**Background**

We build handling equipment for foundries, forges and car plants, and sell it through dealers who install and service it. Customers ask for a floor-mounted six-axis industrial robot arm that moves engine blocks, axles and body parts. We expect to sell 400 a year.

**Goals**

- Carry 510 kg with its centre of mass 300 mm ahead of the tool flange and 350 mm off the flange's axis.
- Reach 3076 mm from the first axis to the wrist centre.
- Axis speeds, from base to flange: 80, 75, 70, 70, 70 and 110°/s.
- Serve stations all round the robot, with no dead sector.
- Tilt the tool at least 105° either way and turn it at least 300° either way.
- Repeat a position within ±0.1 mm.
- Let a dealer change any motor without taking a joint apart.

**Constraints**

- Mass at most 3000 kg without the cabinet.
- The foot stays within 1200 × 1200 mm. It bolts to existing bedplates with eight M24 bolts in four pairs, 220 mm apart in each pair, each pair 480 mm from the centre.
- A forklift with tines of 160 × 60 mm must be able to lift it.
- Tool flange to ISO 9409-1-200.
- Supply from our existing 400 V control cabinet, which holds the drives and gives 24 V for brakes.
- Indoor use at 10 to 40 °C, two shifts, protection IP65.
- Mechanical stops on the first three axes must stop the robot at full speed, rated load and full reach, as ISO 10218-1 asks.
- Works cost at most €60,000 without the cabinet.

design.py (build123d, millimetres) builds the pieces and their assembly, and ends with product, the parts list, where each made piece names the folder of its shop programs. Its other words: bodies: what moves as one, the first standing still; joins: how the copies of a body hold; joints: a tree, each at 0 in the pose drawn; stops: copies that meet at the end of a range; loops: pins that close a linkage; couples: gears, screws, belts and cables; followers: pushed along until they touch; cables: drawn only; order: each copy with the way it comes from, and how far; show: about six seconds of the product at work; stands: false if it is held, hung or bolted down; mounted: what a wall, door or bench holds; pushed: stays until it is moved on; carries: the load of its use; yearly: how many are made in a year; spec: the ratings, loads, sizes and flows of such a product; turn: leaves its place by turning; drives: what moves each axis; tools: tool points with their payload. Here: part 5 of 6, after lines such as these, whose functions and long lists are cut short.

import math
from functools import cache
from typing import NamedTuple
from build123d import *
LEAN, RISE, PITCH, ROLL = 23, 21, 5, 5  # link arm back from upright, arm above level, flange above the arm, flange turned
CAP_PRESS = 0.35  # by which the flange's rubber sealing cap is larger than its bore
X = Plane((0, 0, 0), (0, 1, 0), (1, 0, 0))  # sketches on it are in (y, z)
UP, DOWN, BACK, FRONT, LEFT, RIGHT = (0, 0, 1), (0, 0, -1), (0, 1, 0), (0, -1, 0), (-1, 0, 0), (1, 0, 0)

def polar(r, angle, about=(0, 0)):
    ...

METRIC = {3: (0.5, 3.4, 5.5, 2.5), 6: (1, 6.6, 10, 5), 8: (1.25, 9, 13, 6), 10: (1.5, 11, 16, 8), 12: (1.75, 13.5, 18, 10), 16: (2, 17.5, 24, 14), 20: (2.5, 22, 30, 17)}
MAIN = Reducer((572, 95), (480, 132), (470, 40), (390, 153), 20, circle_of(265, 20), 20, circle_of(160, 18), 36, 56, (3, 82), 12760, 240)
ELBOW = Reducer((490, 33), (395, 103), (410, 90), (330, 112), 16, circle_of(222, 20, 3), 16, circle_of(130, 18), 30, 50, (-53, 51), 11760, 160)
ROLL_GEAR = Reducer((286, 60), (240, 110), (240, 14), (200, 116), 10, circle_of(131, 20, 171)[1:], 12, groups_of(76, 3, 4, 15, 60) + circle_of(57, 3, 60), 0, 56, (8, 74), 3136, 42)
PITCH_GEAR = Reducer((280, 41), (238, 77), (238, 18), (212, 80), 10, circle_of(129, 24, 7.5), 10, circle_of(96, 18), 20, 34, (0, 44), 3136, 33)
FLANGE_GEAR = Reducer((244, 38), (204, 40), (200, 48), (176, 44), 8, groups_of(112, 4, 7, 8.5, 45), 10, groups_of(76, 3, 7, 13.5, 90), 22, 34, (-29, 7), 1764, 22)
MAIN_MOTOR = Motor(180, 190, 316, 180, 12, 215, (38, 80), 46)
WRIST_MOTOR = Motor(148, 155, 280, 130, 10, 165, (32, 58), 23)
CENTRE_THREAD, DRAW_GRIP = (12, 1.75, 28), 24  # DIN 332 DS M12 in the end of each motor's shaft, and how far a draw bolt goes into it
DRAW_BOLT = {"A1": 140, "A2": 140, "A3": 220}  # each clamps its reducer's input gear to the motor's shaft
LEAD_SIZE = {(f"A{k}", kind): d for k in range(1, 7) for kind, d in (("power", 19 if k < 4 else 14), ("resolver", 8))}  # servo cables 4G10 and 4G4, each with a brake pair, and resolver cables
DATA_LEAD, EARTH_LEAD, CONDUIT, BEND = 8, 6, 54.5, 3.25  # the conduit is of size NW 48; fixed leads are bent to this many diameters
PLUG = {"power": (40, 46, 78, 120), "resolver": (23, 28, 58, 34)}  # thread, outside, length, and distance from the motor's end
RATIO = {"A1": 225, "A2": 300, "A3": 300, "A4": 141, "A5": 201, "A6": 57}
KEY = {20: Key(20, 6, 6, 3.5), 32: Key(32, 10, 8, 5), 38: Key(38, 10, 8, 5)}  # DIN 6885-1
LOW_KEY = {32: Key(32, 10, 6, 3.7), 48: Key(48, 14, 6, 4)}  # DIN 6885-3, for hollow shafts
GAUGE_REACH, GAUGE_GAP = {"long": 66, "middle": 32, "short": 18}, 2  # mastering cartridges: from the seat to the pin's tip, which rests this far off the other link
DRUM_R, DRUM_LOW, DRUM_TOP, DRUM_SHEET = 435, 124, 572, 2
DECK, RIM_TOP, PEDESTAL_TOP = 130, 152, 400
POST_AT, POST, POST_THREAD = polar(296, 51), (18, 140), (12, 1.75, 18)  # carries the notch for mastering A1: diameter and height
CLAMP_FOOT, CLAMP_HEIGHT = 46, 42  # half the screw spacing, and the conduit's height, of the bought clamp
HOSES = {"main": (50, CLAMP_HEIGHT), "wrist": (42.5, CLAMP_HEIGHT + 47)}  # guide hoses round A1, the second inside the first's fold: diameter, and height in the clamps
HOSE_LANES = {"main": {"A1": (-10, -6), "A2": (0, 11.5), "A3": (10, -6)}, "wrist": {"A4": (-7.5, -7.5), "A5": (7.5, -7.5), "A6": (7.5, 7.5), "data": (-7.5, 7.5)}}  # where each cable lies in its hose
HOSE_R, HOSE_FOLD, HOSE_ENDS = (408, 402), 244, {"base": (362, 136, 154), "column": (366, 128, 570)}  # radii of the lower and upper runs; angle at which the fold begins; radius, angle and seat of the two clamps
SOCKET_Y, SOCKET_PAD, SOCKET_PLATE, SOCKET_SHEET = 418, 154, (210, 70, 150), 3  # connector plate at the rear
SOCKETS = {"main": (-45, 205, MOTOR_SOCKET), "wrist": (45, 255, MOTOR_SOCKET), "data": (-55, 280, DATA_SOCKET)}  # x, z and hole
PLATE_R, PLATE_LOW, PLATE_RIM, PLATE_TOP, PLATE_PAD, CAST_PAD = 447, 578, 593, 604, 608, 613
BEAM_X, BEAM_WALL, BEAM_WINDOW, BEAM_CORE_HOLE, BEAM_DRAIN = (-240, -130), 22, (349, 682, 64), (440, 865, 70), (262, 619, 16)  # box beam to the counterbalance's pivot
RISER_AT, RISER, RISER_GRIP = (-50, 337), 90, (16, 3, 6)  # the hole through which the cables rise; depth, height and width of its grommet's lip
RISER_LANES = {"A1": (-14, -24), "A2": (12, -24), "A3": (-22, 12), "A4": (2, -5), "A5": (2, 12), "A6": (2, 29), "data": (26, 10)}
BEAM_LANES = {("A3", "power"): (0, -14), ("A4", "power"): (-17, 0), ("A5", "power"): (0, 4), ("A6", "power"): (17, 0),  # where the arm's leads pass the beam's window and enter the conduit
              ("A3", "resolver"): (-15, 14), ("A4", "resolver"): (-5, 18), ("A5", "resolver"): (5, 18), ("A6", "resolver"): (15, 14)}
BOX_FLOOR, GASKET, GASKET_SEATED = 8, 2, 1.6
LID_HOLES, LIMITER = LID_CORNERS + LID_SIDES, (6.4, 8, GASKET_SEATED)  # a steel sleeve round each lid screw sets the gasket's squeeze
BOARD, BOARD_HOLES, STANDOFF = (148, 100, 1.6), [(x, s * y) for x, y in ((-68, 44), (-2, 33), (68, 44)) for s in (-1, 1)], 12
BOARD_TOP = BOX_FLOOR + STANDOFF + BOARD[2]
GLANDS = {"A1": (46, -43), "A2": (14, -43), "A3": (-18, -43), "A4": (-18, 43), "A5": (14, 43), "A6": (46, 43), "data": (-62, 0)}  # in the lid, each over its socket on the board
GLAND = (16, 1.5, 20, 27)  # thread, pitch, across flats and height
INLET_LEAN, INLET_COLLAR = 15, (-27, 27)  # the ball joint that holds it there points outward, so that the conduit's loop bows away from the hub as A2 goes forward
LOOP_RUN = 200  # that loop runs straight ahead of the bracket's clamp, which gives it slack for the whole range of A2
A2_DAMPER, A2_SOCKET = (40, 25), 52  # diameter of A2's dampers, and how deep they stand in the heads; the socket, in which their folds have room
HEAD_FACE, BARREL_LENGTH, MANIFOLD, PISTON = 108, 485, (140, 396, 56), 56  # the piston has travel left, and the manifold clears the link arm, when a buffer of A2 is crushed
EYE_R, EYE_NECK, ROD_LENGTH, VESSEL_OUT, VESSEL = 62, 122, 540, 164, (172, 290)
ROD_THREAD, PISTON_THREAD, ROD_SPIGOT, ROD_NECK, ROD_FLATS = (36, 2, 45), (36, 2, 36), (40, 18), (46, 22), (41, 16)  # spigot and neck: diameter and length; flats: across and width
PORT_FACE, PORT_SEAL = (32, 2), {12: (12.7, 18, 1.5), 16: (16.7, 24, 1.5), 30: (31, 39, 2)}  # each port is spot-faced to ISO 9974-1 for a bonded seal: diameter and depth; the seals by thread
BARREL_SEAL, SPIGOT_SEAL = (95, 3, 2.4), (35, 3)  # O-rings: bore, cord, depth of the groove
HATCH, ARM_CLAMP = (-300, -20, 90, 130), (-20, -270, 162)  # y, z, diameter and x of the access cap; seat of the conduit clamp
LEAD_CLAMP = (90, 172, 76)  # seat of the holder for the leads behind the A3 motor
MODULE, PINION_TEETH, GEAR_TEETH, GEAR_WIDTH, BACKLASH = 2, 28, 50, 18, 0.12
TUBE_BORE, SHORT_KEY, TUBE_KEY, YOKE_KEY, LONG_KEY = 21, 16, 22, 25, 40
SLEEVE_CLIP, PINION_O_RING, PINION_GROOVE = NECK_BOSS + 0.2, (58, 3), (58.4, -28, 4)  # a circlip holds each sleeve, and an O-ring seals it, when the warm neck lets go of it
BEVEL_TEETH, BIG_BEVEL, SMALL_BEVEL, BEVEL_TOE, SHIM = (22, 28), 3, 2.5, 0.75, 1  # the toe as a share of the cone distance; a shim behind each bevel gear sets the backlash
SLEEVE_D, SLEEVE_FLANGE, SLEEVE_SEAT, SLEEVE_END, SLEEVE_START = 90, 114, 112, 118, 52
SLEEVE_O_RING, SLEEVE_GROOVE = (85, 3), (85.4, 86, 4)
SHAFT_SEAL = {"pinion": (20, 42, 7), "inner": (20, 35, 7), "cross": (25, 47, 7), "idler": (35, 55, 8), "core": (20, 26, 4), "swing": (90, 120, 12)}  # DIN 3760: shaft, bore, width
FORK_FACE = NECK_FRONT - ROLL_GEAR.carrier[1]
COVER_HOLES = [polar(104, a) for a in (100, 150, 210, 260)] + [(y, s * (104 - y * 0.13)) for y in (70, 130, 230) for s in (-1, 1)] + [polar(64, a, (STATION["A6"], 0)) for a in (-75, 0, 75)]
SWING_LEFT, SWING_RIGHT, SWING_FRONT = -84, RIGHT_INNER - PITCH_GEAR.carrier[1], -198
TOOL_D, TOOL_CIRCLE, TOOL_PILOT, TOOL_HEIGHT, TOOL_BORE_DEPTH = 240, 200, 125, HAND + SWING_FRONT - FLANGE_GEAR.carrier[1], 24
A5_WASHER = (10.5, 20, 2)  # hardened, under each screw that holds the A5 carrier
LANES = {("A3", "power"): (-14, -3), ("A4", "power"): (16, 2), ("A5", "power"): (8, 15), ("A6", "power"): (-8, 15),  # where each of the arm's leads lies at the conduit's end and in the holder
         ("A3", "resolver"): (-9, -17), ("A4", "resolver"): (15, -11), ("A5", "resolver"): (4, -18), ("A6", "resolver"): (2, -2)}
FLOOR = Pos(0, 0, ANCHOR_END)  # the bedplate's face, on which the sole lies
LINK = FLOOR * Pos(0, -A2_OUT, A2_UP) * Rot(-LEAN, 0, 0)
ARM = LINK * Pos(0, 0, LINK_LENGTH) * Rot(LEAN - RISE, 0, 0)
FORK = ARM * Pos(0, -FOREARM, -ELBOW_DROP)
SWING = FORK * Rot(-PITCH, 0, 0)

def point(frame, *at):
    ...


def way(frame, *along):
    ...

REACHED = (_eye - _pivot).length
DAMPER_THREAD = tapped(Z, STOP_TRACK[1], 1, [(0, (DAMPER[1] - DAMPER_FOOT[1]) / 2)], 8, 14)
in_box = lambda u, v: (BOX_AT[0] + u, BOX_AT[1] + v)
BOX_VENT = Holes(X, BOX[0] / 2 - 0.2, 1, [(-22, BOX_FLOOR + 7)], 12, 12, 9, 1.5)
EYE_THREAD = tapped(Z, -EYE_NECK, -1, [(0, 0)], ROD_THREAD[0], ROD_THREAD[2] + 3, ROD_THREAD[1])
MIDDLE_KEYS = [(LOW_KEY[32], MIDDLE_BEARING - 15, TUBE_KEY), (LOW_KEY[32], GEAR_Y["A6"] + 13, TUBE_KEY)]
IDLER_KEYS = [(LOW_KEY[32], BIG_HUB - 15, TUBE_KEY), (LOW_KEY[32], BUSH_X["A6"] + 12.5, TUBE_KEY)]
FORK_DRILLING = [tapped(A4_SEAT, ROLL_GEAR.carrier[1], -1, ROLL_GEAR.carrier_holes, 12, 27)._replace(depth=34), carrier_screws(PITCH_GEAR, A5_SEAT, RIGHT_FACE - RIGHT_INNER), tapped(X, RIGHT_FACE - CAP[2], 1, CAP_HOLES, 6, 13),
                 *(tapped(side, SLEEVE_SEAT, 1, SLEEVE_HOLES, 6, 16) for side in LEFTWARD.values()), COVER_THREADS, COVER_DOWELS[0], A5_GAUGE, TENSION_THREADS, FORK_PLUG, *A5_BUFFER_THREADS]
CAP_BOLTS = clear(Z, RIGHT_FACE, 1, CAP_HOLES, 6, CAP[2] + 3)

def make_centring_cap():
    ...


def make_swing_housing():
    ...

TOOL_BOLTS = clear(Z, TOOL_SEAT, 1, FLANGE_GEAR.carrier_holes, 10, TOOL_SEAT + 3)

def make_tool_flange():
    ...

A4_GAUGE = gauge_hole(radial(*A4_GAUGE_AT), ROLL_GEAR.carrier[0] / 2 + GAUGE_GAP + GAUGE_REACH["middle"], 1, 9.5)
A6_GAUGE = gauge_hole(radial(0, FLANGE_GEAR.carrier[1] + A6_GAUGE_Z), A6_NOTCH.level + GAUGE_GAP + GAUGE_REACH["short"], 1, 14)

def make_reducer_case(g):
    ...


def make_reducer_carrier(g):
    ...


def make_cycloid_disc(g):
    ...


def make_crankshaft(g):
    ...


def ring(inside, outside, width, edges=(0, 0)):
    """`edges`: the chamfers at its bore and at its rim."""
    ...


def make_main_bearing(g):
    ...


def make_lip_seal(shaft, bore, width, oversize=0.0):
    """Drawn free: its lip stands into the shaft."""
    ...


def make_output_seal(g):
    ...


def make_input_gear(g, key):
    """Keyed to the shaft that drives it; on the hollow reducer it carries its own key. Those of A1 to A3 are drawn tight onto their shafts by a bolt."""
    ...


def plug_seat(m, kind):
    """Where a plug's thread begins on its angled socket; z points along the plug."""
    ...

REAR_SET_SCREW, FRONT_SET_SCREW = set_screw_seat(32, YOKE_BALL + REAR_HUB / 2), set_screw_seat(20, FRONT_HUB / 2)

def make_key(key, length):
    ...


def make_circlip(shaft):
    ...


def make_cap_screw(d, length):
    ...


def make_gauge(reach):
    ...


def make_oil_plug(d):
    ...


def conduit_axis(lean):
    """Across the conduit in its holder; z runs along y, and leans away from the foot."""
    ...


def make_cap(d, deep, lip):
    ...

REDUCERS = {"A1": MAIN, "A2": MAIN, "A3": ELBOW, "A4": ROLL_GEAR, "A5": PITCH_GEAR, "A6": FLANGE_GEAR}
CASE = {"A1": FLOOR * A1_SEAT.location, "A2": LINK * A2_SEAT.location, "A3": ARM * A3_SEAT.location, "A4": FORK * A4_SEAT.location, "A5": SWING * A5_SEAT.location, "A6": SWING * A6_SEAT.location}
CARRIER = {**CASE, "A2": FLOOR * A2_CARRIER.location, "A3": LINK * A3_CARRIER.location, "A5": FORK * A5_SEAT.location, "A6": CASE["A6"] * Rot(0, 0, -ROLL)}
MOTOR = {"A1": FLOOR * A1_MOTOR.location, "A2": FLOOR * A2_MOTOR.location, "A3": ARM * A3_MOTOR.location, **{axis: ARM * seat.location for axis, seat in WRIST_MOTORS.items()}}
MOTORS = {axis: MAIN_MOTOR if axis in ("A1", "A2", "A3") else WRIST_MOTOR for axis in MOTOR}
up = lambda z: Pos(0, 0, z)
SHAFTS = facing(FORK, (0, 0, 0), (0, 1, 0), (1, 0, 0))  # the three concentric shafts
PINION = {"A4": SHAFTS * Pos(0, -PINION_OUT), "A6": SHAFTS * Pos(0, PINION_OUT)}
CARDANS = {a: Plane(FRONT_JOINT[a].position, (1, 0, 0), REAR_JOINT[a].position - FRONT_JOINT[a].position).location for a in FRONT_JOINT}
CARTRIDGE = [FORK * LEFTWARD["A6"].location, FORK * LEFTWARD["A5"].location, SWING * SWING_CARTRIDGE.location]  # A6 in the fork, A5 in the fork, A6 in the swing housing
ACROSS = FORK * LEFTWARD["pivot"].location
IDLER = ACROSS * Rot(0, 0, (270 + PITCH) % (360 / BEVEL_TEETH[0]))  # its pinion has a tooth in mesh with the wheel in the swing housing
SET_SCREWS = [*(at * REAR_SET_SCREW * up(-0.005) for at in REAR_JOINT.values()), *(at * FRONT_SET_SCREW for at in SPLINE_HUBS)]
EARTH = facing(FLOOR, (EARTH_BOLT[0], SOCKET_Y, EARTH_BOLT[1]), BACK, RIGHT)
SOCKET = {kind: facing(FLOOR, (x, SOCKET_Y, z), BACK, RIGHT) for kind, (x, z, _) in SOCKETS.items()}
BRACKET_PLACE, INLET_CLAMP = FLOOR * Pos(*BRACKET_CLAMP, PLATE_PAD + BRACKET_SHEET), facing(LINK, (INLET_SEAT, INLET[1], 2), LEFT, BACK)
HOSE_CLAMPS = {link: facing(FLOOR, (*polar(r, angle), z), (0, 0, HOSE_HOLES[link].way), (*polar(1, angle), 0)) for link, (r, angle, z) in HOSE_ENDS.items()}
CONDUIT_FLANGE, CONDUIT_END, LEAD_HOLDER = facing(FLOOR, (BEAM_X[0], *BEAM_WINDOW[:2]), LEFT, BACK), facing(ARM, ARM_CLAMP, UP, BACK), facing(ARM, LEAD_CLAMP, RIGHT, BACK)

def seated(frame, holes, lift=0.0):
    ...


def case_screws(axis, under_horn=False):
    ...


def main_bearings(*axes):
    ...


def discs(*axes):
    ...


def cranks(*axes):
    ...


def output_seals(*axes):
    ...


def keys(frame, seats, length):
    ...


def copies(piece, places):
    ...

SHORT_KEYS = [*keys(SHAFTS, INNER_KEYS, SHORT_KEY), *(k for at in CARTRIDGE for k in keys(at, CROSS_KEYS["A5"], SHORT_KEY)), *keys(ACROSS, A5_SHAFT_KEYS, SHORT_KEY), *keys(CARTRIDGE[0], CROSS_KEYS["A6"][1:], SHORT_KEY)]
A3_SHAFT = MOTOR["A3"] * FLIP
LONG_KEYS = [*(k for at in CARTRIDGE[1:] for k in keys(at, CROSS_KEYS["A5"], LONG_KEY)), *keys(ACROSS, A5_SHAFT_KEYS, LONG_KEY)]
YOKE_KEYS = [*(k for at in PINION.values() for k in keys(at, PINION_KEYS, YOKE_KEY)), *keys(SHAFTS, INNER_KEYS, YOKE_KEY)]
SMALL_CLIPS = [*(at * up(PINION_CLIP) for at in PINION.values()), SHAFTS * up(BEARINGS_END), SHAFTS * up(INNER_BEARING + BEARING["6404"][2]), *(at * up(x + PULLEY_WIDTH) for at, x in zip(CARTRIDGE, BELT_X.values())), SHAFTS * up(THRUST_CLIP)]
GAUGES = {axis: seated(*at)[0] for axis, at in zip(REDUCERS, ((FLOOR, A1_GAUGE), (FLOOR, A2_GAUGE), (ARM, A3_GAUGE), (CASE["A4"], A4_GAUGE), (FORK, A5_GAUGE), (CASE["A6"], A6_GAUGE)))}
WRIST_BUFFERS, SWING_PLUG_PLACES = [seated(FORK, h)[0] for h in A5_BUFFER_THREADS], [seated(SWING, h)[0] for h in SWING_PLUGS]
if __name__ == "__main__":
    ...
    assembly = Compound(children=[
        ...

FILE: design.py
        *copies(make_key(KEY[20], SHORT_KEY), SHORT_KEYS),  # Short key
        *copies(make_key(LOW_KEY[32], TUBE_KEY), keys(SHAFTS, MIDDLE_KEYS, TUBE_KEY) + keys(IDLER, IDLER_KEYS, TUBE_KEY)),  # Low key
        *copies(make_key(KEY[20], YOKE_KEY), YOKE_KEYS),  # Yoke key
        *copies(make_key(KEY[20], LONG_KEY), LONG_KEYS),  # Long key
        *copies(make_circlip(20), SMALL_CLIPS),  # Small circlip
        *copies(make_circlip(25), [at * up(SLEEVE_END) for at in CARTRIDGE]),  # Circlip
        *copies(make_circlip(35), [SHAFTS * up(FORK_FACE), ACROSS * up(SLEEVE_END)]),  # Large circlip
        CASE["A5"] * make_reducer_case(PITCH_GEAR),  # A5 reducer case-1
        CARRIER["A5"] * make_reducer_carrier(PITCH_GEAR),  # A5 reducer carrier-1
        CARRIER["A5"] * Rot(0, 0, 90) * make_input_gear(PITCH_GEAR, KEY[20]),  # A5 reducer input-1
        *copies(make_cycloid_disc(PITCH_GEAR), discs("A5")),  # A5 reducer disc
        *copies(make_crankshaft(PITCH_GEAR), cranks("A5")),  # A5 reducer crank
        *copies(make_main_bearing(PITCH_GEAR), main_bearings("A5")),  # A5 reducer bearing
        *copies(make_output_seal(PITCH_GEAR), output_seals("A5")),  # A5 reducer seal
        *copies(make_cap_screw(10, 60), case_screws("A5")),  # A5 case screw
        *copies(ring(*A5_WASHER), seated(FORK, FORK_DRILLING[1])),  # A5 carrier washer
        *copies(make_cap_screw(10, 55), seated(FORK, FORK_DRILLING[1], A5_WASHER[2])),  # A5 carrier screw
        FORK * X.location * make_centring_cap(),  # Centring cap-1
        *copies(make_cap_screw(6, 16), seated(FORK * X.location, CAP_BOLTS)),  # Cap screw
        SWING * make_swing_housing(),  # Swing housing-1
        ACROSS * up(-SWING_LEFT - SHAFT_SEAL["swing"][2]) * make_lip_seal(*SHAFT_SEAL["swing"]),  # Swing seal-1
        *copies(make_oil_plug(10), SWING_PLUG_PLACES),  # Swing plug
        CASE["A6"] * make_reducer_case(FLANGE_GEAR),  # A6 reducer case-1
        CARRIER["A6"] * make_reducer_carrier(FLANGE_GEAR),  # A6 reducer carrier-1
        CASE["A6"] * make_input_gear(FLANGE_GEAR, KEY[20]),  # A6 reducer input-1
        *copies(make_cycloid_disc(FLANGE_GEAR), discs("A6")),  # A6 reducer disc
        *copies(make_crankshaft(FLANGE_GEAR), cranks("A6")),  # A6 reducer crank
        *copies(make_main_bearing(FLANGE_GEAR), main_bearings("A6")),  # A6 reducer bearing
        *copies(make_output_seal(FLANGE_GEAR), output_seals("A6")),  # A6 reducer seal
        *copies(make_cap_screw(8, 55), case_screws("A6")),  # A6 case screw
        CARRIER["A6"] * up(FLANGE_GEAR.carrier[1]) * make_tool_flange(),  # Tool flange-1
        *copies(make_cap_screw(10, 55), seated(CARRIER["A6"] * up(FLANGE_GEAR.carrier[1]), TOOL_BOLTS)),  # Flange screw
        CARRIER["A6"] * up(FLANGE_GEAR.carrier[1] + TOOL_HEIGHT - TOOL_BORE_DEPTH + 10) * make_cap(TOOL_PILOT + CAP_PRESS, 10, 0),  # Flange cap-1
        *copies(make_gauge(GAUGE_REACH["long"]), [GAUGES["A1"], GAUGES["A2"]]),  # Long mastering cartridge
        *copies(make_gauge(GAUGE_REACH["middle"]), [GAUGES["A3"], GAUGES["A4"]]),  # Mastering cartridge
        *copies(make_gauge(GAUGE_REACH["short"]), [GAUGES["A5"], GAUGES["A6"]]),  # Short mastering cartridge
    ])


# ================================================================ the product
def n(name, *numbers):
    return [f"{name}-{k}" for k in numbers or (1,)]


def run(name, last, first=1):
    return n(name, *range(first, last + 1))


def reducer_parts(axis):
    """The copies that go with a reducer's case, with its carrier, and with its input."""
    name, k = ("Main reducer", int(axis[1])) if axis in ("A1", "A2") else (f"{axis} reducer", 1)
    return (n(f"{name} case", k) + n(f"{name} bearing", 2 * k - 1, 2 * k) + n(f"{name} seal", k), n(f"{name} carrier", k) + n(f"{name} disc", 2 * k - 1, 2 * k) + run(f"{name} crank", 3 * k, 3 * k - 2), n(f"{name} input", k))


def motor_parts(axis):
    """A motor's standing copies, its rotor, its screws and its plugs."""
    name, k = "Main motor" if MOTORS[axis] is MAIN_MOTOR else "Wrist motor", (int(axis[1]) - 1) % 3 + 1
    standing = [f"{name} {part}-{k}" for part in ("housing", "stator", "brake", "resolver")] + n(f"{name} bearing", 2 * k - 1, 2 * k) + (n(f"{name} seal", k) if MOTORS[axis] is MAIN_MOTOR else [])
    bolts = run("A3 motor screw", 4) if axis == "A3" else run(f"{name} screw", 4 * k, 4 * k - 3)
    return standing, n(f"{name} rotor", k), bolts, n("Power plug", int(axis[1])) + n("Resolver plug", int(axis[1]))


case, carrier, gear_in = ({axis: reducer_parts(axis)[k] for axis in REDUCERS} for k in range(3))
standing, rotor, motor_bolts, plugs = ({axis: motor_parts(axis)[k] for axis in MOTOR} for k in range(4))
fitted_motors = lambda *axes: [copy for a in axes for copy in standing[a] + motor_bolts[a] + plugs[a]]
inner, outer = (lambda name, *k: n(f"{name} bearing inner", *k)), (lambda name, *k: n(f"{name} bearing outer", *k))
both = lambda name, *k: inner(name, *k) + outer(name, *k)


def made(material, finish, *names, **more):
    return {name: {"folder": name.lower().replace(" ", "_"), "material": material, "finish": finish, **more} for name in names}


def bought(what, finish, grams=None, material="steel", threads=(), **more):
    return {"bought": what, "finish": finish, "material": material, **({"grams": round(grams)} if grams else {}), **({"threads": list(threads)} if threads else {}), **more}


def thread(male, d, pitch, low, high, frame=Location()):
    return {"male": male, "d": d, "pitch": pitch, "from": point(frame, 0, 0, low), "to": point(frame, 0, 0, high)}


def screws(finish, **sizes):
    return {name.replace("_", " "): {"bought": f"ISO4762 {size}", "finish": finish} for name, size in sizes.items()}


def reducer_pieces(name, g, what, gauge=None):
    what = f"two-stage cycloidal reducer {what}, rated {g.rating} Nm, {g.kg} kg"
    tapped_holes = [thread(False, g.carrier_screw, METRIC[g.carrier_screw][0], g.carrier[1], g.carrier[1] - g.grip, Pos(*p)) for p in g.carrier_holes if g.grip]
    shares = {"case": (0.38, ORANGE, [thread(False, 10, 1.5, 0, -gauge.thread, gauge.places()[0])] if gauge else ()), "carrier": (0.34, "blackened steel", tapped_holes), "input": (0.012, "steel", ()),
              "disc": (0.07, "steel", ()), "crank": (0.011, "steel", ()), "bearing": (0.04, "chrome", ()), "seal": (0.003, "black rubber", ())}
    return {f"{name} {part}": bought(what, finish, 1000 * g.kg * share, "rubber FKM" if part == "seal" else "steel", threads) for part, (share, finish, threads) in shares.items()}


def motor_pieces(name, m, what):
    sockets = [thread(True, size[0], 1.5, 0, 14, plug_seat(m, kind)) for kind, size in PLUG.items()]
    centre = [thread(False, *CENTRE_THREAD[:2], -m.shaft[1], CENTRE_THREAD[2] - m.shaft[1])]
    shares = {"housing": (0.24, "#2b2c2f paint", "aluminium", sockets), "stator": (0.4, "copper", "copper", ()), "rotor": (0.23, "steel", "steel", centre), "bearing": (0.012, "chrome", "steel", ()), "brake": (0.1, "blackened steel", "steel", ()), "resolver": (0.006, "brass", "steel", ())}
    if m is MAIN_MOTOR:
        shares["seal"] = (0.0002, "black rubber", "rubber FKM", ())
    return {f"{name} {part}": bought(what, finish, 1000 * m.kg * share, material, threads) for part, (share, finish, material, threads) in shares.items()}


def bearing_pieces(name, what, grams=None):
    return {f"{name} bearing {part}": bought(what, "steel", grams and grams * share) for part, share in (("inner", 0.38), ("outer", 0.62))}


def hinge(name, on, frame, along=(0, 0, 1), moves=None, limits=None):
    return {"name": name, "type": "hinge", "on": on, "moves": moves or name, "at": point(frame, 0, 0, 0), "axis": way(frame, *along), **({"range": limits} if limits else {})}


def couple(follows, drive, between, **how):
    return {"follows": follows, "drive": drive, "between": between, **how}


def put(names, frame=FLOOR, along=(0, 0, 1), travel=120):
    return {"put": names, "from": way(frame, *along), "travel": travel}


def group(name, first, *steps):
    return {"group": name, "steps": [{"put": first}, *steps]}


def clip(names):
    return {"put": names, "in_place": "opened"}


def cardan_parts(k):
    """The copies of a cardan shaft that turn with its motor, with its tube, and with the wrist's shaft."""
    return n("Rear yoke", k) + n("Cardan pad", k), n("Cardan tube", k) + n("Cardan boot", k, k + 3), n("Front yoke", k) + n("Cardan pad", k + 3) + n("Stub seal", k)


draw_bolt = {"A1": n("Draw bolt"), "A2": n("Draw bolt", 2), "A3": n("A3 draw bolt")}
rear_cup, cardan, front_cup = ({axis: cardan_parts(k)[part] for k, axis in enumerate(CARDANS, 1)} for part in range(3))


def motor_group(axis):
    """A motor with its plugs and with what sits on its shaft: the reducer's input gear, or a cardan shaft."""
    at, m, k = MOTOR[axis], MOTORS[axis], int(axis[1]) - 3
    if m is WRIST_MOTOR:
        on_shaft = [put(rear_cup[axis] + cardan[axis] + front_cup[axis], at, DOWN), put(n("Set screw", k), SET_SCREWS[k - 1], travel=40)]
    else:
        on_shaft = [*([put(n("A3 drive shaft"), at, DOWN), put(n("A3 key"), A3_SHAFT, RIGHT, 60)] if axis == "A3" else []), put(gear_in[axis], at, DOWN), put(draw_bolt[axis], at, DOWN, 300)]
    return group(f"{axis} motor", standing[axis] + rotor[axis], *on_shaft, *(put([plug], at * plug_seat(m, kind), travel=60) for plug, kind in zip(plugs[axis], PLUG)))


def fit_motor(axis, travel):
    """A wrist motor follows its cardan shaft, and goes the last 40 along its own axis."""
    way_in = {"put": [f"@{axis} motor"], "path": [way(MOTOR[axis], 0, 0, 40), way(CARDANS[axis], 0, 0, travel)]} if axis in CARDANS else put([f"@{axis} motor"], MOTOR[axis], travel=travel)
    return [motor_group(axis), way_in, put(motor_bolts[axis], MOTOR[axis], travel=min(travel, 800) + 300)]


# the shaft, its keys and its bevel wheel in each bearing sleeve
CROSS = [("Short cross shaft-1", n("Short key", 2, 6), "Bevel wheel-1"), ("Cross shaft-1", n("Short key", 3) + n("Long key"), "Small bevel wheel-1"), ("Cross shaft-2", n("Short key", 4) + n("Long key", 2), "Bevel wheel-2")]


def cross_shaft(k):
    shaft, its_keys, wheel = CROSS[k - 1]
    return [shaft, *its_keys, wheel, *inner("Cross", 2 * k - 1, 2 * k), *n("Circlip", k), *n("Small shim", k)]


def sleeve(k):
    return n("Bearing sleeve", k) + n("Sleeve seal", k) + n("Cross shaft seal", k) + outer("Cross", 2 * k - 1, 2 * k)


def cartridge(k):
    at, (shaft, its_keys, wheel) = CARTRIDGE[k - 1], CROSS[k - 1]
    return [group(f"cross shaft {k}", [shaft], put(both("Cross", 2 * k - 1), at, DOWN)),
            group(f"cartridge {k}", n("Bearing sleeve", k), put(n("Sleeve seal", k), at, DOWN), put(n("Cross shaft seal", k), at), put([f"@cross shaft {k}"], at, DOWN, 180), put(both("Cross", 2 * k), at), clip(n("Circlip", k)),
                  put(n("Small shim", k), at, DOWN), put(its_keys, at, RIGHT), put([wheel], at, DOWN))]


def pinion_group(k, axis):
    """The first bearing is pressed onto the pinion before both go into the sleeve."""
    return group(f"{axis} pinion", n(f"{axis} pinion"), put(both("Pinion", 2 * k - 1), PINION[axis], travel=160))


def sleeve_group(k, axis):
    return group(f"{axis} sleeve", n("Pinion sleeve", k), put(n("Pinion sleeve seal", k), PINION[axis]))


def fit_pinion(k, axis):
    at = PINION[axis]
    return [put([f"@{axis} sleeve"], at, DOWN, 200), clip(n("Sleeve circlip", k)), put(n("Pinion seal", k), at, DOWN), put([f"@{axis} pinion"], at, DOWN, 220),
            put(both("Pinion", 2 * k), at), clip(n("Small circlip", k)), put(n("Yoke key", k), at, RIGHT, 200)]


def belt_drive(axis, pulleys):
    """The belt is laid round its two loose pulleys."""
    return group(f"{axis} belt drive", pulleys, {"put": n(f"{axis} belt"), "in_place": "wound"})


def fit_tensioner(k, axis):
    return [put(n("Tensioner hub", k) + n("Tensioner roller", k), ACROSS), put(n(f"{axis} tensioner screw"), ACROSS)]


ORANGE, BLACK = "#ee6f1e paint", "#17171a paint"
SPUR, BEVEL = GEAR_TEETH / PINION_TEETH, BEVEL_TEETH[1] / BEVEL_TEETH[0]
OVERALL = {**RATIO, "A4": RATIO["A4"] * SPUR, "A5": RATIO["A5"] * BEVEL, "A6": RATIO["A6"] * BEVEL * BEVEL * SPUR}
EFFICIENCY, MOTOR_TORQUE = 0.85, {MAIN_MOTOR.side: (48, 150), WRIST_MOTOR.side: (22, 65)}  # holding and peak, N m
# In steady running a drive is limited to its reducer's rating, and in starting and stopping to these torques, N m.
# A reducer takes 2.5 times its rating then, and 5 times in an emergency stop.
PEAK_LIMIT = {"A1": 31900, "A2": 31900, "A3": 17150, "A4": 4900, "A5": 4900, "A6": 3060}
SPEED = {"A1": 80, "A2": 75, "A3": 70, "A4": 70, "A5": 70, "A6": 110}
A2_NOW, A3_NOW = -90 - LEAN, 90 + LEAN - RISE
LIMITS = {"A1": [-185, 185], "A2": [-129 - A2_NOW, 19 - A2_NOW], "A3": [-100 - A3_NOW, 144 - A3_NOW], "A4": [-350, 350], "A5": [-120 + PITCH, 120 + PITCH], "A6": [-350 + ROLL, 350 + ROLL]}
PISTON_AT = REACHED - EYE_NECK - ROD_LENGTH


def via(body, frame, at, along):
    return [body, point(frame, *at), way(frame, *Vector(along).normalized())]


def cable(d, *through):
    return {"d": d, "finish": "black rubber", "through": list(through)}


def bent(radius, *corners):
    """A route of straight runs from corner to corner, each corner bent to the radius: its points, each with its direction."""
    corners = [Vector(at) for at in corners]
    runs = [(b - a).normalized() for a, b in zip(corners, corners[1:])]
    route = [(corners[0], runs[0])]
    for at, u, v in zip(corners[1:], runs, runs[1:]):
        angle, inward = math.radians(u.get_angle(v)), u.cross(v).cross(u).normalized()
        start, steps = at - u * radius * math.tan(angle / 2), math.ceil(angle / 0.55)
        for a in (angle * k / steps for k in range(steps + 1)):
            route.append((start + (u * math.sin(a) + inward * (1 - math.cos(a))) * radius, u * math.cos(a) + inward * math.sin(a)))
    return route + [(corners[-1], runs[-1])]


def beside(route, lane, normal=UP):
    """A bundle's route, moved to the lane of one of its cables."""
    normal = Vector(normal).normalized()
    return [(at + normal * lane[1] + normal.cross(along) * lane[0], along) for at, along in route]


def lead(d, body, frame, route):
    return cable(d, *(via(body, frame, *step) for step in route))


def laid(d, *corners):
    """A fixed lead on the base, or with a corner above the drum on the column."""
    return lead(d, "column" if max(Vector(at).Z for at in corners) > DRUM_TOP else "base", FLOOR, bent(BEND * d, *corners))


def spot(frame, place, *at):
    return (frame.inverse() * place * Pos(*at)).position


def before_plug(axis, kind, run):
    """A corner this far out on the plug's axis, and the cable's end in the plug."""
    return [spot(FLOOR if axis in ("A1", "A2") else ARM, MOTOR[axis] * plug_seat(MOTORS[axis], kind), 0, 0, PLUG[kind][2] + out) for out in (run, -2)]


def in_hose(link, hose, y, lane=(0, 0)):
    return spot(FLOOR, HOSE_CLAMPS[link], lane[0], y, HOSES[hose][1] + lane[1])

def guide_hose(hose):
    """It lies on the deck between the pedestal and the drum, folds back and carries itself to the clamp under the column; the fold travels half as far as A1."""
    (d, height), (outer, inner) = HOSES[hose], HOSE_R
    low, high = RIM_TOP + 1 + HOSES["main"][0] / 2 + height - CLAMP_HEIGHT, HOSE_ENDS["column"][2] - height
    clamped = lambda link, *lengths: [via(link, HOSE_CLAMPS[link], (0, y, height), BACK) for y in lengths]

    def round_a1(link, angle, fold):
        forward, rise = polar(1, fold)
        r, angle = (outer + inner + forward * (outer - inner)) / 2, angle + math.degrees(rise * (high - low) / 2 / outer)
        return via(link, FLOOR, (*polar(r, angle), (low + high - forward * (high - low)) / 2), (*polar(forward, angle + 90), rise))

    return cable(d, *clamped("base", -24, 24, 60), *(round_a1("base", a, 0) for a in (180, 212, HOSE_FOLD)), *(round_a1("column", HOSE_FOLD, fold) for fold in range(20, 180, 20)),
                 *(round_a1("column", a, 180) for a in (HOSE_FOLD, 216, 190, 164)), *clamped("column", -110, -24, 24))


def from_socket(hose, axis, y, run):
    """A servo cable from its insert in the socket into the guide hose."""
    (x, z, _), d = SOCKETS[hose], LEAD_SIZE[axis, "power"]
    bundle = bent(BEND * d + max(u for u, _ in HOSE_LANES[hose].values()), in_hose("base", hose, -24), in_hose("base", hose, -run), (x, y, z), (x, SOCKET_Y + 6, z))
    return lead(d, "base", FLOOR, beside(bundle, HOSE_LANES[hose][axis]))


def from_hose(hose, name, run, z, top, *corners):
    """A cable out of the guide hose, to the height z, and up through the column's grommet to the height top."""
    lane, (x, y) = HOSE_LANES[hose][name], (a + b for a, b in zip(RISER_AT, RISER_LANES[name]))
    return laid(LEAD_SIZE.get((name, "power"), DATA_LEAD), in_hose("column", hose, 24, lane), in_hose("column", hose, 24 + run, lane), (x, y, z), (x, y, top), *corners)


def in_window(axis, kind, x=BEAM_X[0] - 10):
    return (x, *(a + b for a, b in zip(BEAM_WINDOW, BEAM_LANES[axis, kind])))


def over_gland(name, z=PLATE_PAD + BOARD_TOP):
    return (*in_box(*GLANDS[name]), z)


def resolver_lead(axis, top, *corners):
    return laid(LEAD_SIZE[axis, "resolver"], over_gland(axis), over_gland(axis, top), *corners)


def arm_lead(axis, kind, z, *corners, run=40):
    """Out of the conduit's sealed end, back along the arm's top in a bundle that twists a quarter turn, and down through the holder behind the A3 motor to the height z."""
    d, lane, top, side = LEAD_SIZE[axis, kind], LANES[axis, kind], ARM_CLAMP[2] + CLAMP_HEIGHT, LEAD_CLAMP[0] + CLAMP_HEIGHT
    radius, (x, y) = BEND * LEAD_SIZE["A3", "power"] + 14, (side + lane[1], LEAD_CLAMP[1] + lane[0])
    front, rear = Vector(66, ARM_CLAMP[1], top), Vector(side, LEAD_CLAMP[1], top)
    out, down = bent(radius, (*ARM_CLAMP[:2], top), front, (front + rear) / 2), bent(radius, front, rear, (side, *LEAD_CLAMP[1:]))
    bundle = beside(out[:-1], lane) + beside(out[-1:], lane, (1, 0, 1)) + beside(down[1:-1], lane, RIGHT)
    return lead(d, "arm", ARM, bundle + bent(BEND * d, (x, y, LEAD_CLAMP[2]), (x, y, z), *corners, *before_plug(axis, kind, run)))


# Supply, all from the controller's cabinet, which is left out:
#   400 V three-phase drives, one per axis, fused in the cabinet, 31 A rated and 100 A peak on A1 to A3, 15 A and 45 A on A4 to A6. Each has an insert in socket X30.1 (A1 to A3) or X30.4 (A4 to A6),
#     and from there one screened servo cable, with no terminal on the way, to its motor's M40 plug: 4G10 + 2 x 1.5 on A1 to A3, 4G4 + 2 x 1 on A4 to A6, insulated for 90 C.
#     Three circuits share each guide hose, and four the conduit. At 40 C the 10 mm2 cores bear 38 A and 35 A there, and the 4 mm2 cores 22 A and 21 A (IEC 60364-5-52, method B2).
#   24 V, 1.2 A for each brake, from the cabinet's brake outputs: the screened pair in the same cable. The brakes close without current.
#   Earth: a core in each servo cable, to its motor; a 10 mm2 lead from each motor socket to the earth bolt on the connector plate.
#   24 V, 0.3 A for the resolver board, which has a 0.5 A fuse, and its data line: socket X31 and the screened data cable.
#   7 V excitation, sine, cosine and winding temperature of each motor: one channel of the resolver board, one lead of four twisted pairs whose screen ends on the board, and an M23 plug.
#   The emergency stop, guard door and enabling switch are on the pendant and cabinet: on two channels they take the torque off the drives and drop the brake outputs.
#   The cables run unbroken through the guide hoses and the conduit, and are drawn only outside them. Their plugs are crimped on once they are laid
cables = [
    *(guide_hose(hose) for hose in HOSES),
    *(from_socket("main", axis, 322, 98) for axis in ("A1", "A2", "A3")),
    *(from_socket("wrist", axis, 338, 120) for axis in ("A4", "A5", "A6")),
    laid(DATA_LEAD, *(in_hose("base", "wrist", y, HOSE_LANES["wrist"]["data"]) for y in (-24, -116)), (-120, 332, 280), *(spot(FLOOR, SOCKET["data"], 0, 0, z) for z in (-70, 6))),
    *({**laid(EARTH_LEAD, *(spot(FLOOR, SOCKET[hose], *pole, z) for z in (6, -46)), *(spot(FLOOR, EARTH, x, 0, z) for z in (-46, -SOCKET_SHEET - 8))), "finish": "green plastic"} for hose, pole, x in (("main", (16, -9), -3), ("wrist", (0, 18), 3))),
    from_hose("main", "A1", 24, 530, 870, (50, 160, 870), (150, 135, 870), (150, -224, 870), (117, -224, 670), *before_plug("A1", "power", 40)),
    from_hose("main", "A2", 24, 506, 905, (160, 170, 905), (160, -150, 905), (44, -280, 898), *before_plug("A2", "power", 64)),
    from_hose("main", "A3", 24, 532, in_window("A3", "power")[2], in_window("A3", "power")),
    *(from_hose("wrist", axis, run, z, in_window(axis, "power")[2], in_window(axis, "power")) for axis, run, z in (("A4", 24, 486), ("A5", 24, 486), ("A6", 40, 468))),
    from_hose("wrist", "data", 30, 464, 756, over_gland("data", 756), over_gland("data")),
    resolver_lead("A1", 935, (128, -165, 935), (108, -165, 786), *before_plug("A1", "resolver", 30)),
    resolver_lead("A2", 955, (117, -260, 955), (168, -320, 930), *before_plug("A2", "resolver", 42)),
    *(resolver_lead(axis, top, (-44, in_window(axis, "resolver")[1], top), in_window(axis, "resolver", -110), in_window(axis, "resolver")) for axis, top in (("A3", 772), ("A4", 772), ("A5", 784), ("A6", 796))),
    cable(CONDUIT, *(via("column", CONDUIT_FLANGE, (0, 0, z), UP) for z in (10, 22)), via("column", FLOOR, (-392, 319, 654), (-1, -0.6, -0.28)), via("column", FLOOR, (-500, 137, 643), (-0.03, -1, 0.07)),
          *(via("column", BRACKET_PLACE, (0, -y, CLAMP_HEIGHT), FRONT) for y in (0, LOOP_RUN)),
          *(via("link arm", INLET_CLAMP * conduit_axis(INLET_LEAN).location, (0, 0, z), DOWN) for z in INLET_COLLAR[::-1]),
          via("link arm", LINK, (-390, -50, 560), (0, 0.12, 1)), via("link arm", LINK, (-380, 0, 1080), UP), via("link arm", LINK, (-464, -27, 1310), (-0.3, -0.36, 1)), via("link arm", LINK, (-425, -120, 1480), (1, -0.85, 1)),
          *(via("arm", CONDUIT_END, (0, y, CLAMP_HEIGHT), FRONT) for y in (40, 0))),
    arm_lead("A3", "power", 42, (112, 117, -44), run=135),
    arm_lead("A3", "resolver", -176, run=138),
    arm_lead("A4", "power", 8, (134, 290, 8), run=58),
    arm_lead("A4", "resolver", 28, (100, 290, 28), run=140),
    arm_lead("A5", "power", -79),
    arm_lead("A5", "resolver", -33, run=200),
    arm_lead("A6", "power", -195, (112, 405, -195)),
    arm_lead("A6", "resolver", -150, run=130),
]

product = {
    "name": "Six-axis heavy-duty industrial robot, 510 kg payload, 3076 mm reach",
    "yearly": 400,
    "stands": False,
    "mounted": n("Base frame") + run("Anchor bolt", 8),
    "pieces": {
        **made("ductile iron", ORANGE, "Column", "Base frame", "Link arm", "Front horn", "Rear horn", "Elbow horn"),
        **made("aluminium A356", ORANGE, "Arm housing", "Wrist neck", "Fork", "Cheek cover", "Swing housing"),
        **made("aluminium 6061-T6", ORANGE, "Centring cap"),
        **made("cast iron", "#26262b paint", "Rear weight"),
        **made("ductile iron", BLACK, "Rear head"),
        **made("ductile iron", BLACK, "Rod eye", threads=[thread(False, *ROD_THREAD[:2], -EYE_NECK, -EYE_NECK + EYE_THREAD.thread)]),
        **made("structural steel S355", BLACK, "Barrel", "Manifold"),
        **made("steel C45", "chrome", "Piston rod", threads=[thread(True, *PISTON_THREAD[:2], -ROD_SPIGOT[1], -ROD_SPIGOT[1] - PISTON_THREAD[2]), thread(True, *ROD_THREAD[:2], ROD_LENGTH, ROD_LENGTH + ROD_THREAD[2])]),
        **made("steel C45", "steel", "Piston", threads=[thread(False, *PISTON_THREAD[:2], 0, PISTON - ROD_SPIGOT[1] - 0.5)]),
        **made("steel DC01", BLACK, "Front shell", "Connector plate"),
        **made("structural steel S355", BLACK, "Conduit bracket", "Stop cover", "Stop finger"),
        **made("aluminium A356", BLACK, "Junction box", threads=[thread(False, BOX_VENT.d, BOX_VENT.pitch, 0, -BOX_FLOOR, BOX_VENT.places()[0])]),
        **made("aluminium 5052-H32", BLACK, "Box lid"),
        **made("FR4", "green", "Resolver board"),
        **made("case-hardening steel 16MnCr5", "steel", "A4 pinion", "A6 pinion", "A4 gear", "A6 gear"),
        **made("alloy steel 42CrMo4", "steel", "Pivot pin", "A3 drive shaft", "Inner shaft", "Middle shaft", "Cross shaft", "Short cross shaft", "Idler shaft", "A5 input shaft"),
        **made("steel C45", "steel", "Bearing sleeve", "Pivot sleeve", "Pinion sleeve", "Pulley spacer"),
        **made("alloy steel 42CrMo4", "blackened steel", "Trailing stop"),
        **made("steel C45", "blackened steel", "Notch post", threads=[thread(True, *POST_THREAD[:2], 0, -POST_THREAD[2])]),
        **made("steel C45", "blackened steel", "Rod gland"),
        **made("alloy steel 42CrMo4", "blackened steel", "Tool flange"),
        **made("steel DC01", BLACK, "Rear shell"),
        **made("rubber NBR", "black rubber", "Lid gasket"),
        **reducer_pieces("Main reducer", MAIN, "size 1300, 225:1 on A1 and 300:1 on A2"), **reducer_pieces("A3 reducer", ELBOW, "size 1200, 300:1"),
        **reducer_pieces("A4 reducer", ROLL_GEAR, "size 320, hollow, 141:1", A4_GAUGE), **reducer_pieces("A5 reducer", PITCH_GEAR, "size 320, 201:1"), **reducer_pieces("A6 reducer", FLANGE_GEAR, "size 180, 57:1", A6_GAUGE),
        **motor_pieces("Main motor", MAIN_MOTOR, "AC servomotor 400 V 8 kW, 48 Nm at standstill, 3000 rpm rated and 4000 at most, with 24 V 90 Nm brake, resolver and oil-tight shaft seal"),
        **motor_pieces("Wrist motor", WRIST_MOTOR, "AC servomotor 400 V 4 kW, 22 Nm at standstill, 3100 rpm, with 24 V 30 Nm brake and resolver"),
        **bearing_pieces("Pinion", "ball bearing 6304-2RS C3", 145), **bearing_pieces("Cross", "ball bearing 6205-2RS", 130), **bearing_pieces("End", "ball bearing 6004-2RS", 70),
        **bearing_pieces("Idler", "ball bearing 6007-2RS", 155), **bearing_pieces("Neck", "ball bearing 6006", 116), **bearing_pieces("Web", "ball bearing 6404", 400), **bearing_pieces("Middle", "ball bearing 6307", 460),
        **bearing_pieces("Swing", "full-complement cylindrical roller bearing NCF 2917 V", 810), **bearing_pieces("Eye", "sealed double-row roller bearing SL04 5010", 760),
        **{name: bought("cardan shaft 150 Nm with two plunging needle-roller joints, greased for life in clamped boots", *what) for name, what in {
            "Rear yoke": ("steel", 720, "steel", [thread(False, 8, 1.25, 0, -8, REAR_SET_SCREW)]), "Cardan tube": ("steel", 2700), "Front yoke": ("steel", 400),
            "Cardan boot": ("black rubber", 25, "rubber CR"), "Cardan pad": ("white plastic", 2, "foam"), "Stub seal": ("black rubber", 1, "rubber NBR")}.items()},
        "Spline hub": bought("splined hub DIN ISO 14 6x18x22, bore 20 with keyway", "steel", 420, threads=[thread(False, 8, 1.25, 0, -8, FRONT_SET_SCREW)]),
        **{name: bought(f"ground Zerol bevel {name.split()[-1]}, {teeth} teeth, module {module}, one of a matched pair", "steel", grams) for name, teeth, module, grams in (
            ("Bevel pinion", 22, BIG_BEVEL, 330), ("Bevel wheel", 28, BIG_BEVEL, 480), ("Small bevel pinion", 22, SMALL_BEVEL, 200), ("Small bevel wheel", 28, SMALL_BEVEL, 340))},
        "Small shim": bought("shim ring DIN 988 20x28x1", "steel"), "Large shim": bought("shim ring DIN 988 32x45x1", "steel"),
        "Pulley": bought("timing pulley 36-8M-20 with clamping taper bush 1610, bore 20", "steel", 1200), "Idler pulley": bought("timing pulley 36-8M-20 with clamping taper bush 1610, bore 32", "steel", 1100),
        **{name: bought("eccentric belt tensioner with toothed roller 32-8M on sealed ball bearings", "steel", grams) for name, grams in (("Tensioner hub", 140), ("Tensioner roller", 520))}, "Tensioner post": bought("spacer sleeve 18x8.4x30", "zinc steel"),
        "A6 belt": bought("toothed belt 928-8M-20, carbon cord", "black rubber", 100, "rubber CR"), "A5 belt": bought("toothed belt 696-8M-20, carbon cord", "black rubber", 75, "rubber CR"),
        "Short key": bought("parallel key DIN 6885 A 6x6x16", "steel"), "Yoke key": bought("parallel key DIN 6885 A 6x6x25", "steel"), "Long key": bought("parallel key DIN 6885 A 6x6x40", "steel"),
        "Low key": bought("low parallel key DIN 6885-3 A 10x6x22", "steel"), "A3 key": bought("parallel key DIN 6885 A 10x8x40", "steel"),
        **{name: bought(f"circlip DIN 471 {size}", "blackened steel", material="spring steel", flexible=True) for name, size in (("Small circlip", "20x1.2"), ("Circlip", "25x1.2"), ("Large circlip", "35x1.5"), ("Sleeve circlip", "63x2"))},
        "Cover pin": {"bought": "ISO2338 6x16", "finish": "steel"}, "Neck pin": {"bought": "ISO2338 10x80", "finish": "blackened steel"},
        **{name: {"bought": f"ISO2338 {size}", "finish": "steel"} for name, size in (("Wrist pin", "10x24"), ("Fork pin", "12x30"), ("Finger pin", "20x40"))},
        "Anchor bolt": bought("hexagon anchor bolt M24, class 8.8, drawn down to the floor", "zinc steel", 370), "Anchor washer": bought("conical spring washer DIN 6796 24", "blackened steel"), "Drum screw": {"bought": "ISO7380 M6x10", "finish": "zinc steel"},
        "Sleeve screw": {"bought": "ISO7380 M6x20", "finish": "blackened steel"}, "Weight bush": bought("hardened dowel bush 22x16.5x16", "steel"),
        # Socket screws from M8 up are of class 10.9, tightened to 70 % of their proof load where they clamp metal; the washers are of 300 HV
        "A5 carrier washer": {"bought": "ISO7089 M10", "finish": ORANGE},
        **screws("blackened steel", A1_case_screw="M20x130", Column_screw="M20x60", Head_screw="M16x55", Manifold_screw="M16x80", Pin_screw="M16x180", A3_case_screw="M16x65", A3_horn_screw="M16x90", Weight_screw="M16x70",
                 Wrist_ring_screw="M10x160", Fork_screw="M12x130", Flange_screw="M10x55", Stop_cover_screw="M10x35", Finger_screw="M20x60", Gland_screw="M8x25",
                 A6_tensioner_screw="M8x35", A5_tensioner_screw="M8x65", Draw_bolt=f"M12x{DRAW_BOLT['A1']}", A3_draw_bolt=f"M12x{DRAW_BOLT['A3']}"),
        **screws(ORANGE, A2_case_screw="M20x130", A2_horn_screw="M20x150", A3_carrier_screw="M16x60", A5_case_screw="M10x60", A5_carrier_screw="M10x55", A6_case_screw="M8x55", Cover_screw="M6x20", Cap_screw="M6x16", Neck_screw="M8x75"),
        **screws("zinc steel", Main_motor_screw="M12x30", A3_motor_screw="M12x40", Wrist_motor_screw="M10x35", Connector_plate_screw="M10x20", Box_screw="M6x20", Board_screw="M3x6", Lid_screw="M6x16", Bracket_screw="M10x25",
                 Clamp_screw="M8x20", Earth_bolt="M8x20"),
        "Damper screw": {"bought": "ISO10642 M8x25", "finish": "blackened steel"}, "Earth nut": {"bought": "ISO4032 M8", "finish": "zinc steel"}, "Clinch nut": {"bought": "CLINCH M6", "finish": "zinc steel"}, "Set screw": {"bought": "ISO4026 M8x8", "finish": "blackened steel"},
        "Edge strip": bought("edge protector strip, clip-on, for 2 mm sheet", "black rubber", 350, "rubber EPDM"),
        "Buffer": bought("single-use crash damper 50 x 80 with white cap and M10 stud, 170 kN over 50 mm, 8.5 kJ", "white plastic", 385, threads=[thread(True, 10, 1.5, -A2_DAMPER[1], -A2_DAMPER[1] - 16)]),
        "Elbow buffer": bought("single-use crash damper 50 x 50 with white cap and M10 stud, 90 kN over 32 mm, 2.9 kJ", "white plastic", 190, threads=[thread(True, 10, 1.5, 0, -16)]),
        "Wrist buffer": bought("single-use crash damper 25 x 25 with M6 stud, 70 kN over 10 mm, 0.7 kJ", ORANGE, 50, threads=[thread(True, 6, 1, 0, -12)]),
        "Stop damper": bought("single-use crash damper 40 x 180, 100 kN over 125 mm, 12.5 kJ", "zinc steel", 700, threads=[thread(False, 8, 1.25, 0, -DAMPER_THREAD.thread, DAMPER_THREAD.places()[0])]),
        **{name: bought(f"mastering gauge cartridge M10, sprung pin, reach {reach}", "zinc steel", 25, threads=[thread(True, 10, 1.5, 0, -8)])
           for name, reach in zip(("Long mastering cartridge", "Mastering cartridge", "Short mastering cartridge"), GAUGE_REACH.values())},
        "Oil plug": bought("screw plug DIN 906 M16x1.5", ORANGE, threads=[thread(True, 16, 1.5, 0, -12)]), "Swing plug": bought("screw plug DIN 906 M10x1", ORANGE, threads=[thread(True, 10, 1, 0, -7.5)]),
        "Gallery plug": bought("screw plug with collar M16x1.5, 400 bar", "zinc steel", threads=[thread(True, 16, 1.5, 0, -12)]),
        "Burst disc": bought("burst disc in a screw plug M16x1.5, 300 bar", "blackened steel", 50, threads=[thread(True, 16, 1.5, 0, -12)]),
        **{name: bought("bonded seal {}x{}x{}, steel with an NBR lip".format(*PORT_SEAL[size]), "zinc steel") for name, size in (("Valve seal", 12), ("Port seal", 16), ("Accumulator seal", 30))},
        "Breather": bought("sintered breather filter M10x1", "brass", 10, "brass", [thread(True, 10, 1, 0, -8)]), "Box vent": bought("venting and draining plug M12x1.5, IP66", "black plastic", 4, "PA6", [thread(True, 12, 1.5, 0, -7)]),
        "Lid sleeve": bought("compression limiter 8x6.4x1.6", "zinc steel"),
        "Accumulator": bought("hydraulic diaphragm accumulator 3.5 l, 330 bar, nitrogen", BLACK, 13800, threads=[thread(True, 30, 1.5, 0, -16)]),
        "Pressure gauge": bought("pressure gauge 63 mm, 400 bar", "stainless steel", 200, threads=[thread(True, 16, 1.5, 0, -12)]),
        "Filling valve": bought("hydraulic filling and drain valve M12x1.5, 400 bar", "zinc steel", 140, threads=[thread(True, 12, 1.5, 0, -12)]),
        "Rod seal": bought("polyurethane rod seal 50x60x8, 400 bar", "black rubber", 9, "rubber AU"), "Wiper": bought("press-in rod wiper 50x60x7", "black rubber", 14, "rubber NBR"), "Piston seal": bought("polyurethane piston seal 90x80x10, 400 bar", "black rubber", 18, "rubber AU"),
        "Rod bush": bought("wrapped bronze bush ISO 3547 50x55x40", "bronze", 140, "phosphor bronze"), "Guide ring": bought("piston guide tape 9.7 x 1.5, bronze-filled, cut for bore 90", "brown plastic", 12, "PTFE", flexible=True),
        **{name: {"bought": f"ORING {bore}x{cord}", "finish": "black rubber", "material": "rubber NBR"} for name, (bore, cord, *_) in (("Barrel seal", BARREL_SEAL), ("Spigot seal", SPIGOT_SEAL), ("Sleeve seal", SLEEVE_O_RING), ("Pinion sleeve seal", PINION_O_RING))},
        **{name: bought("radial shaft seal {}x{}x{}".format(*size), "black rubber", None, "rubber FKM")
           for name, size in zip(("Pinion seal", "Inner shaft seal", "Cross shaft seal", "Idler seal", "Core seal", "Swing seal"), SHAFT_SEAL.values())},
        "A3 shaft seal": bought("radial shaft seal DIN 3760 55x72x8", "black rubber", 25, "rubber FKM"),
        "Access cap": bought("ribbed closing plug 90", "black plastic", 40, "HDPE"), "Cover cap": bought("ribbed closing plug 44", ORANGE, 8, "HDPE"),  # their gripping ribs are not drawn
        "Flange cap": bought("sealing cap VK 125x10", "#55575a plastic", 110, "rubber NBR"),
        "Conduit clamp": bought("ball-joint conduit holder NW 48 on a slanted foot, 15 degrees of swivel all round", "black plastic", 130, "PA6"), "Bracket clamp": bought("hinged conduit holder NW 48", "black plastic", 90, "PA6"),
        "Hose clamp": bought("stacking conduit holders NW 45 and NW 36", "black plastic", 190, "PA6"), "Cable grommet": bought("split cable entry 90 with clamping inserts for seven cables", "black plastic", 120, "PA6"),
        "Conduit flange": bought("conduit flange NW 48 with sealing insert for eight cables, IP65", "black plastic", 110, "PA6"),
        "Conduit end": bought("conduit end holder with sealing insert for eight cables, IP65", "black plastic", 190, "PA6"), "Lead holder": bought("cable holder with split insert for eight cables", "black plastic", 170, "PA6"),
        "Power plug": bought("M40 power and brake plug, keyed, 630 V 70 A, for cables of 13 to 20", "nickel", 260, threads=[thread(False, PLUG["power"][0], 1.5, 0, 14)]),
        "Resolver plug": bought("M23 signal plug, keyed, 12 poles", "nickel", 90, threads=[thread(False, PLUG["resolver"][0], 1.5, 0, 14)]),
        **{name: bought("cable gland M16x1.5 for 5 to 10, IP68", "black plastic", 12, "PA6", [thread(True, *GLAND[:2], 0, -8)]) for name in ("Resolver gland", "Data gland")},
        "Motor socket": bought("panel socket X30 for three motors and their brakes, keyed, 630 V 70 A", "nickel", 600, threads=[thread(True, 60, 1.5, 0, -22)]), "Motor socket nut": bought("lock nut M60x1.5", "nickel", threads=[thread(False, 60, 1.5, 0, 7)]),
        "Data socket": bought("panel socket X31 for data and 24 V, keyed", "nickel", 90, threads=[thread(True, 26, 1.5, 0, -22)]), "Data socket nut": bought("lock nut M26x1.5", "nickel", threads=[thread(False, 26, 1.5, 0, 7)]),
        "Standoff": bought("spacer stud M3x12", "brass", 2, "brass", [thread(True, 3, 0.5, 0, -6), thread(False, 3, 0.5, STANDOFF, STANDOFF - 7)]),
    },
    "bodies": {
        "base": n("Base frame"),
        "trailing stop": n("Trailing stop"),
        "column": [*n("Column"), *n("Stop finger"), *n("Finger pin"), *run("Finger screw", 2), *carrier["A1"], *carrier["A2"], *run("Column screw", 36), *fitted_motors("A1", "A2"), *n("Junction box"), *run("Box screw", 4), *run("Standoff", len(BOARD_HOLES)), *n("Resolver board"), *run("Board screw", len(BOARD_HOLES)),
                   *n("Lid gasket"), *n("Box lid"), *run("Lid screw", len(LID_HOLES)), *run("Lid sleeve", len(LID_HOLES)), *n("Box vent"), *run("Resolver gland", 6), *n("Data gland"), *n("Cable grommet"), *n("Conduit flange"), *n("Conduit bracket"), *run("Bracket screw", 2),
                   *n("Bracket clamp"), *n("Hose clamp", 2), *n("Clamp screw", 1, 2, 7, 8, 13, 14), *n("Pivot pin"), *n("Pin screw"), *inner("Eye"), *run("Long mastering cartridge", 2)],
        "A1 rotor": rotor["A1"] + gear_in["A1"] + draw_bolt["A1"],
        "A2 rotor": rotor["A2"] + gear_in["A2"] + draw_bolt["A2"],
        "link arm": [*n("Link arm"), *case["A2"], *run("A2 case screw", 14), *n("Front horn"), *n("Rear horn"), *run("A2 horn screw", 6), *run("Buffer", 2), *carrier["A3"], *run("A3 carrier screw", 18), *n("Conduit clamp"),
                     *n("Clamp screw", 3, 4), *n("Pivot pin", 2), *n("Pin screw", 2), *inner("Eye", 2)],
        "cylinder": [*n("Barrel"), *n("Rear head"), *n("Manifold"), *run("Head screw", 4), *run("Manifold screw", 4), *n("Breather"), *n("Rod bush"), *n("Rod seal"), *n("Rod gland"), *n("Wiper"), *run("Gland screw", 4),
                     *n("Barrel seal"), *run("Accumulator", 2), *n("Pressure gauge"), *n("Gallery plug"), *n("Burst disc"), *n("Filling valve"), *run("Accumulator seal", 2), *run("Port seal", 3), *n("Valve seal"), *outer("Eye")],
        "piston": [*n("Piston rod"), *n("Piston"), *n("Piston seal"), *run("Guide ring", 2), *n("Spigot seal"), *n("Rod eye"), *outer("Eye", 2)],
        "arm": [*n("Arm housing"), *case["A3"], *run("A3 case screw", 17), *n("Elbow horn"), *run("A3 horn screw", 3), *run("Elbow buffer", 2), *n("A3 shaft seal"), *n("Access cap"), *fitted_motors("A3", "A4", "A5", "A6"), *n("Rear weight"),
                *run("Weight screw", 3), *run("Weight bush", 2), *n("Conduit end"), *n("Lead holder"), *run("Clamp screw", 12, 9), *n("Wrist neck"), *run("Oil plug", 2), *run("Wrist ring screw", 19), *run("Neck screw", 2), *n("Neck pin"), *n("Wrist pin"),
                *run("Pinion sleeve", 2), *run("Pinion sleeve seal", 2), *run("Sleeve circlip", 2), *run("Pinion seal", 2), *n("Inner shaft seal"), *case["A4"], *outer("Pinion", 1, 2, 3, 4), *outer("Neck"), *outer("End"), *run("Mastering cartridge", 2)],
        "A3 rotor": rotor["A3"] + n("A3 drive shaft") + n("A3 key") + gear_in["A3"] + draw_bolt["A3"],
        "A4 rotor": rotor["A4"] + rear_cup["A4"] + n("Set screw"),
        "A4 cardan": cardan["A4"],
        "A4 pinion": n("A4 pinion") + n("Spline hub") + front_cup["A4"] + n("Set screw", 4) + inner("Pinion", 1, 2) + n("Yoke key") + n("Small circlip"),
        "A4 input": gear_in["A4"] + n("A4 gear"),
        "A6 rotor": rotor["A6"] + rear_cup["A6"] + n("Set screw", 3),
        "A6 cardan": cardan["A6"],
        "A6 pinion": n("A6 pinion") + n("Spline hub", 3) + front_cup["A6"] + n("Set screw", 6) + inner("Pinion", 3, 4) + n("Yoke key", 2) + n("Small circlip", 2),
        "A6 middle shaft": n("Middle shaft") + n("A6 gear") + n("Bevel pinion") + inner("Middle") + inner("Neck") + n("Low key", 1, 2) + n("Large shim") + n("Large circlip"),
        "A5 rotor": rotor["A5"] + rear_cup["A5"] + n("Set screw", 2),
        "A5 cardan": cardan["A5"],

        "A5 inner shaft": n("Inner shaft") + n("Spline hub", 2) + front_cup["A5"] + n("Set screw", 5) + n("Small bevel pinion") + inner("Web") + inner("End") + n("Short key") + n("Yoke key", 3) + n("Small shim", 4) + n("Small circlip", 3, 4, 7),
        "fork": [*n("Fork"), *carrier["A4"], *run("Fork screw", len(ROLL_GEAR.carrier_holes)), *outer("Web"), *outer("Middle"), *sleeve(1), *sleeve(2), *n("Pivot sleeve"), *n("Idler seal"), *outer("Idler", 1, 2), *inner("Swing"), *run("Sleeve screw", 8),
                 *run("Sleeve screw", 16, 13), *n("A5 belt"), *n("A6 belt"), *n("Tensioner post"), *run("Tensioner hub", 2), *n("A5 tensioner screw"), *n("A6 tensioner screw"), *n("Cheek cover"), *run("Cover screw", len(COVER_HOLES)), *run("Cover pin", 2), *outer("End", 2), *carrier["A5"], *run("A5 carrier screw", 18), *run("A5 carrier washer", 18), *n("Centring cap"), *run("Cap screw", 4),
                 *n("Fork pin"), *run("Wrist buffer", 2), *n("Oil plug", 3), *n("Cover cap"), *n("Short mastering cartridge")],
        "A6 tensioner": n("Tensioner roller"),
        "A5 tensioner": n("Tensioner roller", 2),
        "A5 cross shaft": cross_shaft(2) + n("Pulley", 2) + n("Pulley spacer") + n("Small circlip", 6),
        "A6 cross shaft": cross_shaft(1) + n("Pulley") + n("Small circlip", 5),
        "A5 input": n("A5 input shaft") + gear_in["A5"] + n("Pulley", 3) + inner("End", 2) + n("Short key", 5) + n("Long key", 3),
        "A6 idler": n("Idler shaft") + n("Bevel pinion", 2) + n("Idler pulley") + inner("Idler", 1, 2) + n("Low key", 3, 4) + n("Large shim", 2) + n("Core seal") + n("Large circlip", 2),
        "swing": [*n("Swing housing"), *case["A5"], *run("A5 case screw", 24), *case["A6"], *run("A6 case screw", 28), *outer("Swing"), *n("Swing seal"), *sleeve(3), *run("Sleeve screw", 12, 9), *run("Swing plug", 2), *n("Short mastering cartridge", 2)],
        "A6 input": cross_shaft(3) + gear_in["A6"],
        "flange": [*n("Tool flange"), *carrier["A6"], *run("Flange screw", 21), *n("Flange cap")],
    },
    # Keys (P9 seats), dowels (m6) and the rubber rims of seals are tight in their seats, but drawn size on size
    "joins": [[piece, seat, "press"] for seat, pieces in {
        "Wrist neck-1": run("Pinion sleeve", 2) + outer("Neck") + outer("End") + n("Inner shaft seal") + n("Wrist pin"), "A4 pinion-1": inner("Pinion", 1, 2) + n("Yoke key"), "A6 pinion-1": inner("Pinion", 3, 4) + n("Yoke key", 2),
        **{f"Pinion sleeve-{k}": outer("Pinion", 2 * k - 1, 2 * k) + n("Pinion seal", k) for k in (1, 2)},
        "Fork-1": outer("Web") + outer("Middle") + run("Cover pin", 2), "A4 reducer carrier-1": n("Fork pin"), "Swing housing-1": outer("Swing") + n("Swing seal"), "Pivot sleeve-1": outer("Idler", 1, 2) + inner("Swing") + n("Idler seal"),
        **{f"Bearing sleeve-{k}": sleeve(k)[2:] for k in (1, 2, 3)}, **{CROSS[k - 1][0]: cross_shaft(k)[1:-2] for k in (1, 2, 3)},
        "Inner shaft-1": inner("Web") + inner("End") + n("Small bevel pinion") + n("Short key") + n("Yoke key", 3), "Middle shaft-1": inner("Middle") + inner("Neck") + n("Bevel pinion") + n("A6 gear") + n("Low key", 1, 2),
        "Idler shaft-1": inner("Idler", 1, 2) + n("Bevel pinion", 2) + n("Low key", 3, 4) + n("Core seal"), "A5 input shaft-1": inner("End", 2) + n("Short key", 5) + n("Long key", 3),
        "A4 reducer input-1": n("A4 gear"), "A4 reducer case-1": n("Neck pin"), "A3 drive shaft-1": n("A3 key"), "Arm housing-1": n("A3 shaft seal") + n("Access cap") + run("Weight bush", 2), "Tool flange-1": n("Flange cap"), "Cheek cover-1": n("Cover cap"),
        "Column-1": n("Finger pin") + n("Cable grommet"), "Rear head-1": outer("Eye"), "Rod eye-1": outer("Eye", 2), "Manifold-1": n("Rod bush"), "Rod gland-1": n("Wiper"), "Front shell-1": run("Clinch nut", 4)}.items() for piece in pieces]
    + [["Edge strip-1", "Front shell-1", "clamp"]],
